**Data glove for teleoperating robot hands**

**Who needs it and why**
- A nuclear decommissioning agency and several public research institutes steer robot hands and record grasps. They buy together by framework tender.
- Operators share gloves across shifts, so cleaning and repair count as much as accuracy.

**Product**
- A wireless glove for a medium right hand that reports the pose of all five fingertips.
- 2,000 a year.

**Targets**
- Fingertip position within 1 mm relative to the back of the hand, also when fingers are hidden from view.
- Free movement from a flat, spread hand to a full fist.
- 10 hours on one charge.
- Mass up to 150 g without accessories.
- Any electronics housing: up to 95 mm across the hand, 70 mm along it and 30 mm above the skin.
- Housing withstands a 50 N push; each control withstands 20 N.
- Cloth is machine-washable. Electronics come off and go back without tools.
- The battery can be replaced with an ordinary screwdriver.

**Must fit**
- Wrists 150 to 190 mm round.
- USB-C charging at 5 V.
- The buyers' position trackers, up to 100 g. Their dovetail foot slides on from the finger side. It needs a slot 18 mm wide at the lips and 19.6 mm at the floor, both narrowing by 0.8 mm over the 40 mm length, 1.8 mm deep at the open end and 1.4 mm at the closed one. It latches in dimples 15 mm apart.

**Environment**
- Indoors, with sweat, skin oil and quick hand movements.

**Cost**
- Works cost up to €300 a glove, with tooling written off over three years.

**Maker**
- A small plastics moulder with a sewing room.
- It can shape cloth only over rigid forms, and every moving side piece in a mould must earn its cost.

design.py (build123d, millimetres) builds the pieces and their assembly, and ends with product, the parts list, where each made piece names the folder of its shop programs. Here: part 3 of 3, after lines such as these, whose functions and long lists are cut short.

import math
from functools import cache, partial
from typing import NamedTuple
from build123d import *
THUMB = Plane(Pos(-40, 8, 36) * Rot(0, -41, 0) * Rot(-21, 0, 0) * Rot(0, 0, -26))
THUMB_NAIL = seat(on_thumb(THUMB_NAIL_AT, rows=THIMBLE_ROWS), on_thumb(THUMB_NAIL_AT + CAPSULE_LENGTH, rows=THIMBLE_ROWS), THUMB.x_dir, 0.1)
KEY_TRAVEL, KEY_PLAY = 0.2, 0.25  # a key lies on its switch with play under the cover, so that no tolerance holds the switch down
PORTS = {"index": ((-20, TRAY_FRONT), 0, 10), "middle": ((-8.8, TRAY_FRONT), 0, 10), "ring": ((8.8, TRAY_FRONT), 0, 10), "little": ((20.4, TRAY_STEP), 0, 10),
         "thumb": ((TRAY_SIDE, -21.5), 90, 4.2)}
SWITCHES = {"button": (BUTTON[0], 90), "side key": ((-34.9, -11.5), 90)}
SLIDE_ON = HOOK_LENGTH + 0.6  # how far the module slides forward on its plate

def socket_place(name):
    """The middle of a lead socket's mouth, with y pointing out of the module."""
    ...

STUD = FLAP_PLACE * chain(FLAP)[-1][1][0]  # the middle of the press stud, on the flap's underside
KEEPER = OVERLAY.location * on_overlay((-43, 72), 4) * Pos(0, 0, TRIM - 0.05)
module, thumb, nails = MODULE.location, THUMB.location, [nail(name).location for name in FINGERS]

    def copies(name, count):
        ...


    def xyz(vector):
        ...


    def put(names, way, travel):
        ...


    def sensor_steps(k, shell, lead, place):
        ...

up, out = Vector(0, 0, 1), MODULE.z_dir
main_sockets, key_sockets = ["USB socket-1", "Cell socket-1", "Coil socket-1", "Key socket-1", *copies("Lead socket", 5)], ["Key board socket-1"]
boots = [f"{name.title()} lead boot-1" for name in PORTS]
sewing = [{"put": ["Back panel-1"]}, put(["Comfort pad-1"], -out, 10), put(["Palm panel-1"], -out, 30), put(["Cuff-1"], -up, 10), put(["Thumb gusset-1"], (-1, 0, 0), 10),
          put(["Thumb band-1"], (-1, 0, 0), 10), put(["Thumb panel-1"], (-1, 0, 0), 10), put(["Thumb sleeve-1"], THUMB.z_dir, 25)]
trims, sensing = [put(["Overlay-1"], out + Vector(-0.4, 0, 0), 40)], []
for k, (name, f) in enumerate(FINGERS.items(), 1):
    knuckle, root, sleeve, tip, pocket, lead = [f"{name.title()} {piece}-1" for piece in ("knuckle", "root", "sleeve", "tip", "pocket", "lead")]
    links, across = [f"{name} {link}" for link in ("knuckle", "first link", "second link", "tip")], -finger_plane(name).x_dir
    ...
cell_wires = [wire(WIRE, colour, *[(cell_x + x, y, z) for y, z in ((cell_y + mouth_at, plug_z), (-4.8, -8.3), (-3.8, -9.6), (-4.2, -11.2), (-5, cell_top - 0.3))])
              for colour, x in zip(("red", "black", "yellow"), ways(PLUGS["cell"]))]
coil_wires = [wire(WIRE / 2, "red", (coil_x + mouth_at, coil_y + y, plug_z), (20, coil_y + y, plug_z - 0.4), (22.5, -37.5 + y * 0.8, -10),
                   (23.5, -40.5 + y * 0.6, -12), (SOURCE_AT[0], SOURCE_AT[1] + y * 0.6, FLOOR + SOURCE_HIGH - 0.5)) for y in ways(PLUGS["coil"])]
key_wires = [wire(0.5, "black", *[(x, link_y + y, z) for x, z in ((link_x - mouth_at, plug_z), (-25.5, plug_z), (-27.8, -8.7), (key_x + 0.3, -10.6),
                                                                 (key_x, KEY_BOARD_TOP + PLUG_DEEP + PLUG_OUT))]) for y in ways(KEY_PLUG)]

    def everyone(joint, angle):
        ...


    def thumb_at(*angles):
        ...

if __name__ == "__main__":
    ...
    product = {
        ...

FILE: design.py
        "stops": [stop for k, name in enumerate(SWITCHES, 1) for stop in (
            {"joint": name, "at": -KEY_PLAY, "between": [f"{name.capitalize()}-1", "Cover-1"]},
            {"joint": f"{name} switch", "at": KEY_TRAVEL, "between": [f"Switch plunger-{k}", f"Switch-{k}"]})],
        "followers": [{"joint": f"{name} switch", "between": [f"Switch plunger-{k}", f"{name.capitalize()}-1"], "toward": -1} for k, name in enumerate(SWITCHES, 1)],
        "bends": [["Ring root-1", "Little root-1"], ["Ring root-1", "Little sleeve-1"],
                  ["Thumb lead-1", "Button-1"]],
        "drives": [],  # the wearer moves every joint; the glove only measures
        # Rails: VBUS, 5 V 0.5 A from the USB socket, feeds the charger (0.28 A). VSYS, 3.7 V and 0.12 A at most from the cell or from VBUS, feeds three
        # regulators of 3.0 V: +3V0 (0.02 A, always on) for radio, motion sensor and lamps; ANALOG (0.02 A) for multiplexers, amplifiers and converter; DRIVE
        # (0.05 A, 0.15 A at its peaks) for the three bridges. The button has the processor switch the last two off. There is no motor, brake or stop button.
        # Each receiver reaches the multiplexers by its flat lead. The transmitter's windings reach their bridges by the coil wires, the cell and its
        # thermistor reach the charger by the cell wires, and keys and status lamp reach the processor by the key wires.
        "cables": [*cell_wires, *coil_wires, *key_wires],
        "order": [
            *sewing, *trims, {"put": ["Cord-1"], "in_place": "threaded"}, put(["Cord keeper-1"], Plane(KEEPER).z_dir, 10), put(["Thimble-1"], THUMB.z_dir, 10),
            put(["Mounting plate-1"], out, 30), put(copies("Seat pad", 2), out, 5),
            # Hook tape and the stud's halves are fixed to strap and flap before these go on the plate
            {"put": ["Strap-1"], "in_place": "threaded"}, {"put": ["Hook tape-1"], "in_place": "threaded"}, put(["Stud post-1", "Stud-1"], Plane(STUD).z_dir, 10),
            put(["Flap-1"], Plane(STUD).z_dir, 15), put(["Stud socket-1", "Stud cap-1"], Plane(STUD).z_dir, 10),
            {"group": "main board", "steps": [{"put": ["Main board-1"]}, put(main_sockets, out, 8),
                                              *[put([boot], Plane(module * socket_place(name)).y_dir, 6) for boot, name in zip(boots, PORTS)]]},
            {"group": "key board", "steps": [{"put": ["Key board-1"]}, put([*key_sockets, *copies("Switch", 2), *copies("Switch plunger", 2)], out, 8)]},
            {"group": "tray", "steps": [
                {"put": ["Tray-1"]}, put(["Lamp bar-1", "Lamp lens-1"], -up, 6), put(["Cell tape-1"], out, 20), put(["Cell-1"], out, 20), put(["Transmitter coil-1"], out, 20),
                put(["@key board"], out, 20), put(["@main board"], out, 20), put(["Screw-5", "Screw-6"], out, 15)]},
            # The cover lies on its back with its keys in it; the tray, in which everything is fast, is turned over onto it
            {"group": "module", "steps": [{"put": ["Cover-1"]}, put(["Window-1", "Button-1", "Side key-1"], -out, 12),
                                          put(["@tray"], -out, 20), put(copies("Screw", 4), -out, 15)]},
            {"put": ["@module"], "path": [xyz(up * -SLIDE_ON), xyz(out * 25)]},
            # The sensors hang on the module by then. Each goes through its slit and under its tab, and is pushed into its pocket; they are put apart here
            *sensing, sensor_steps(5, "Thumb pod-1", "Thumb lead-1", THUMB_NAIL), put(["@sensor 5"], -THUMB_NAIL.y_dir, 14)],
        "show": [{"move": {"button": KEY_TRAVEL}, "seconds": 0.3}, {"move": {"button": 0}, "light": True, "seconds": 0.3},
                 {"move": {"index spread": -8, "middle spread": -2, "ring spread": 4, "little spread": 6, "thumb spread": 8}, "seconds": 0.8},
                 {"move": everyone("spread", 0) | everyone("knuckle", 42) | {"index second joint": 45, "index end joint": 20} | thumb_at(28, -16, 12, 12), "seconds": 1.3},
                 {"move": everyone("knuckle", 45) | everyone("second joint", 56) | everyone("end joint", 40) | thumb_at(20, -8, 28, 40), "seconds": 1.8},
                 {"move": everyone("knuckle", 0) | everyone("second joint", 0) | everyone("end joint", 0) | thumb_at(0, 0, 0, 0), "seconds": 1.5}],
        "spec": {"grams": 130,
                 "volts": 3.7, "watts": 0.44, "run_hours": 10,
                 "loads": [{"on": "Cover-1", "newtons": 50, "way": xyz(-out)}, {"joint": "button", "newtons": 20}, {"joint": "side key", "newtons": 20}]},
    }
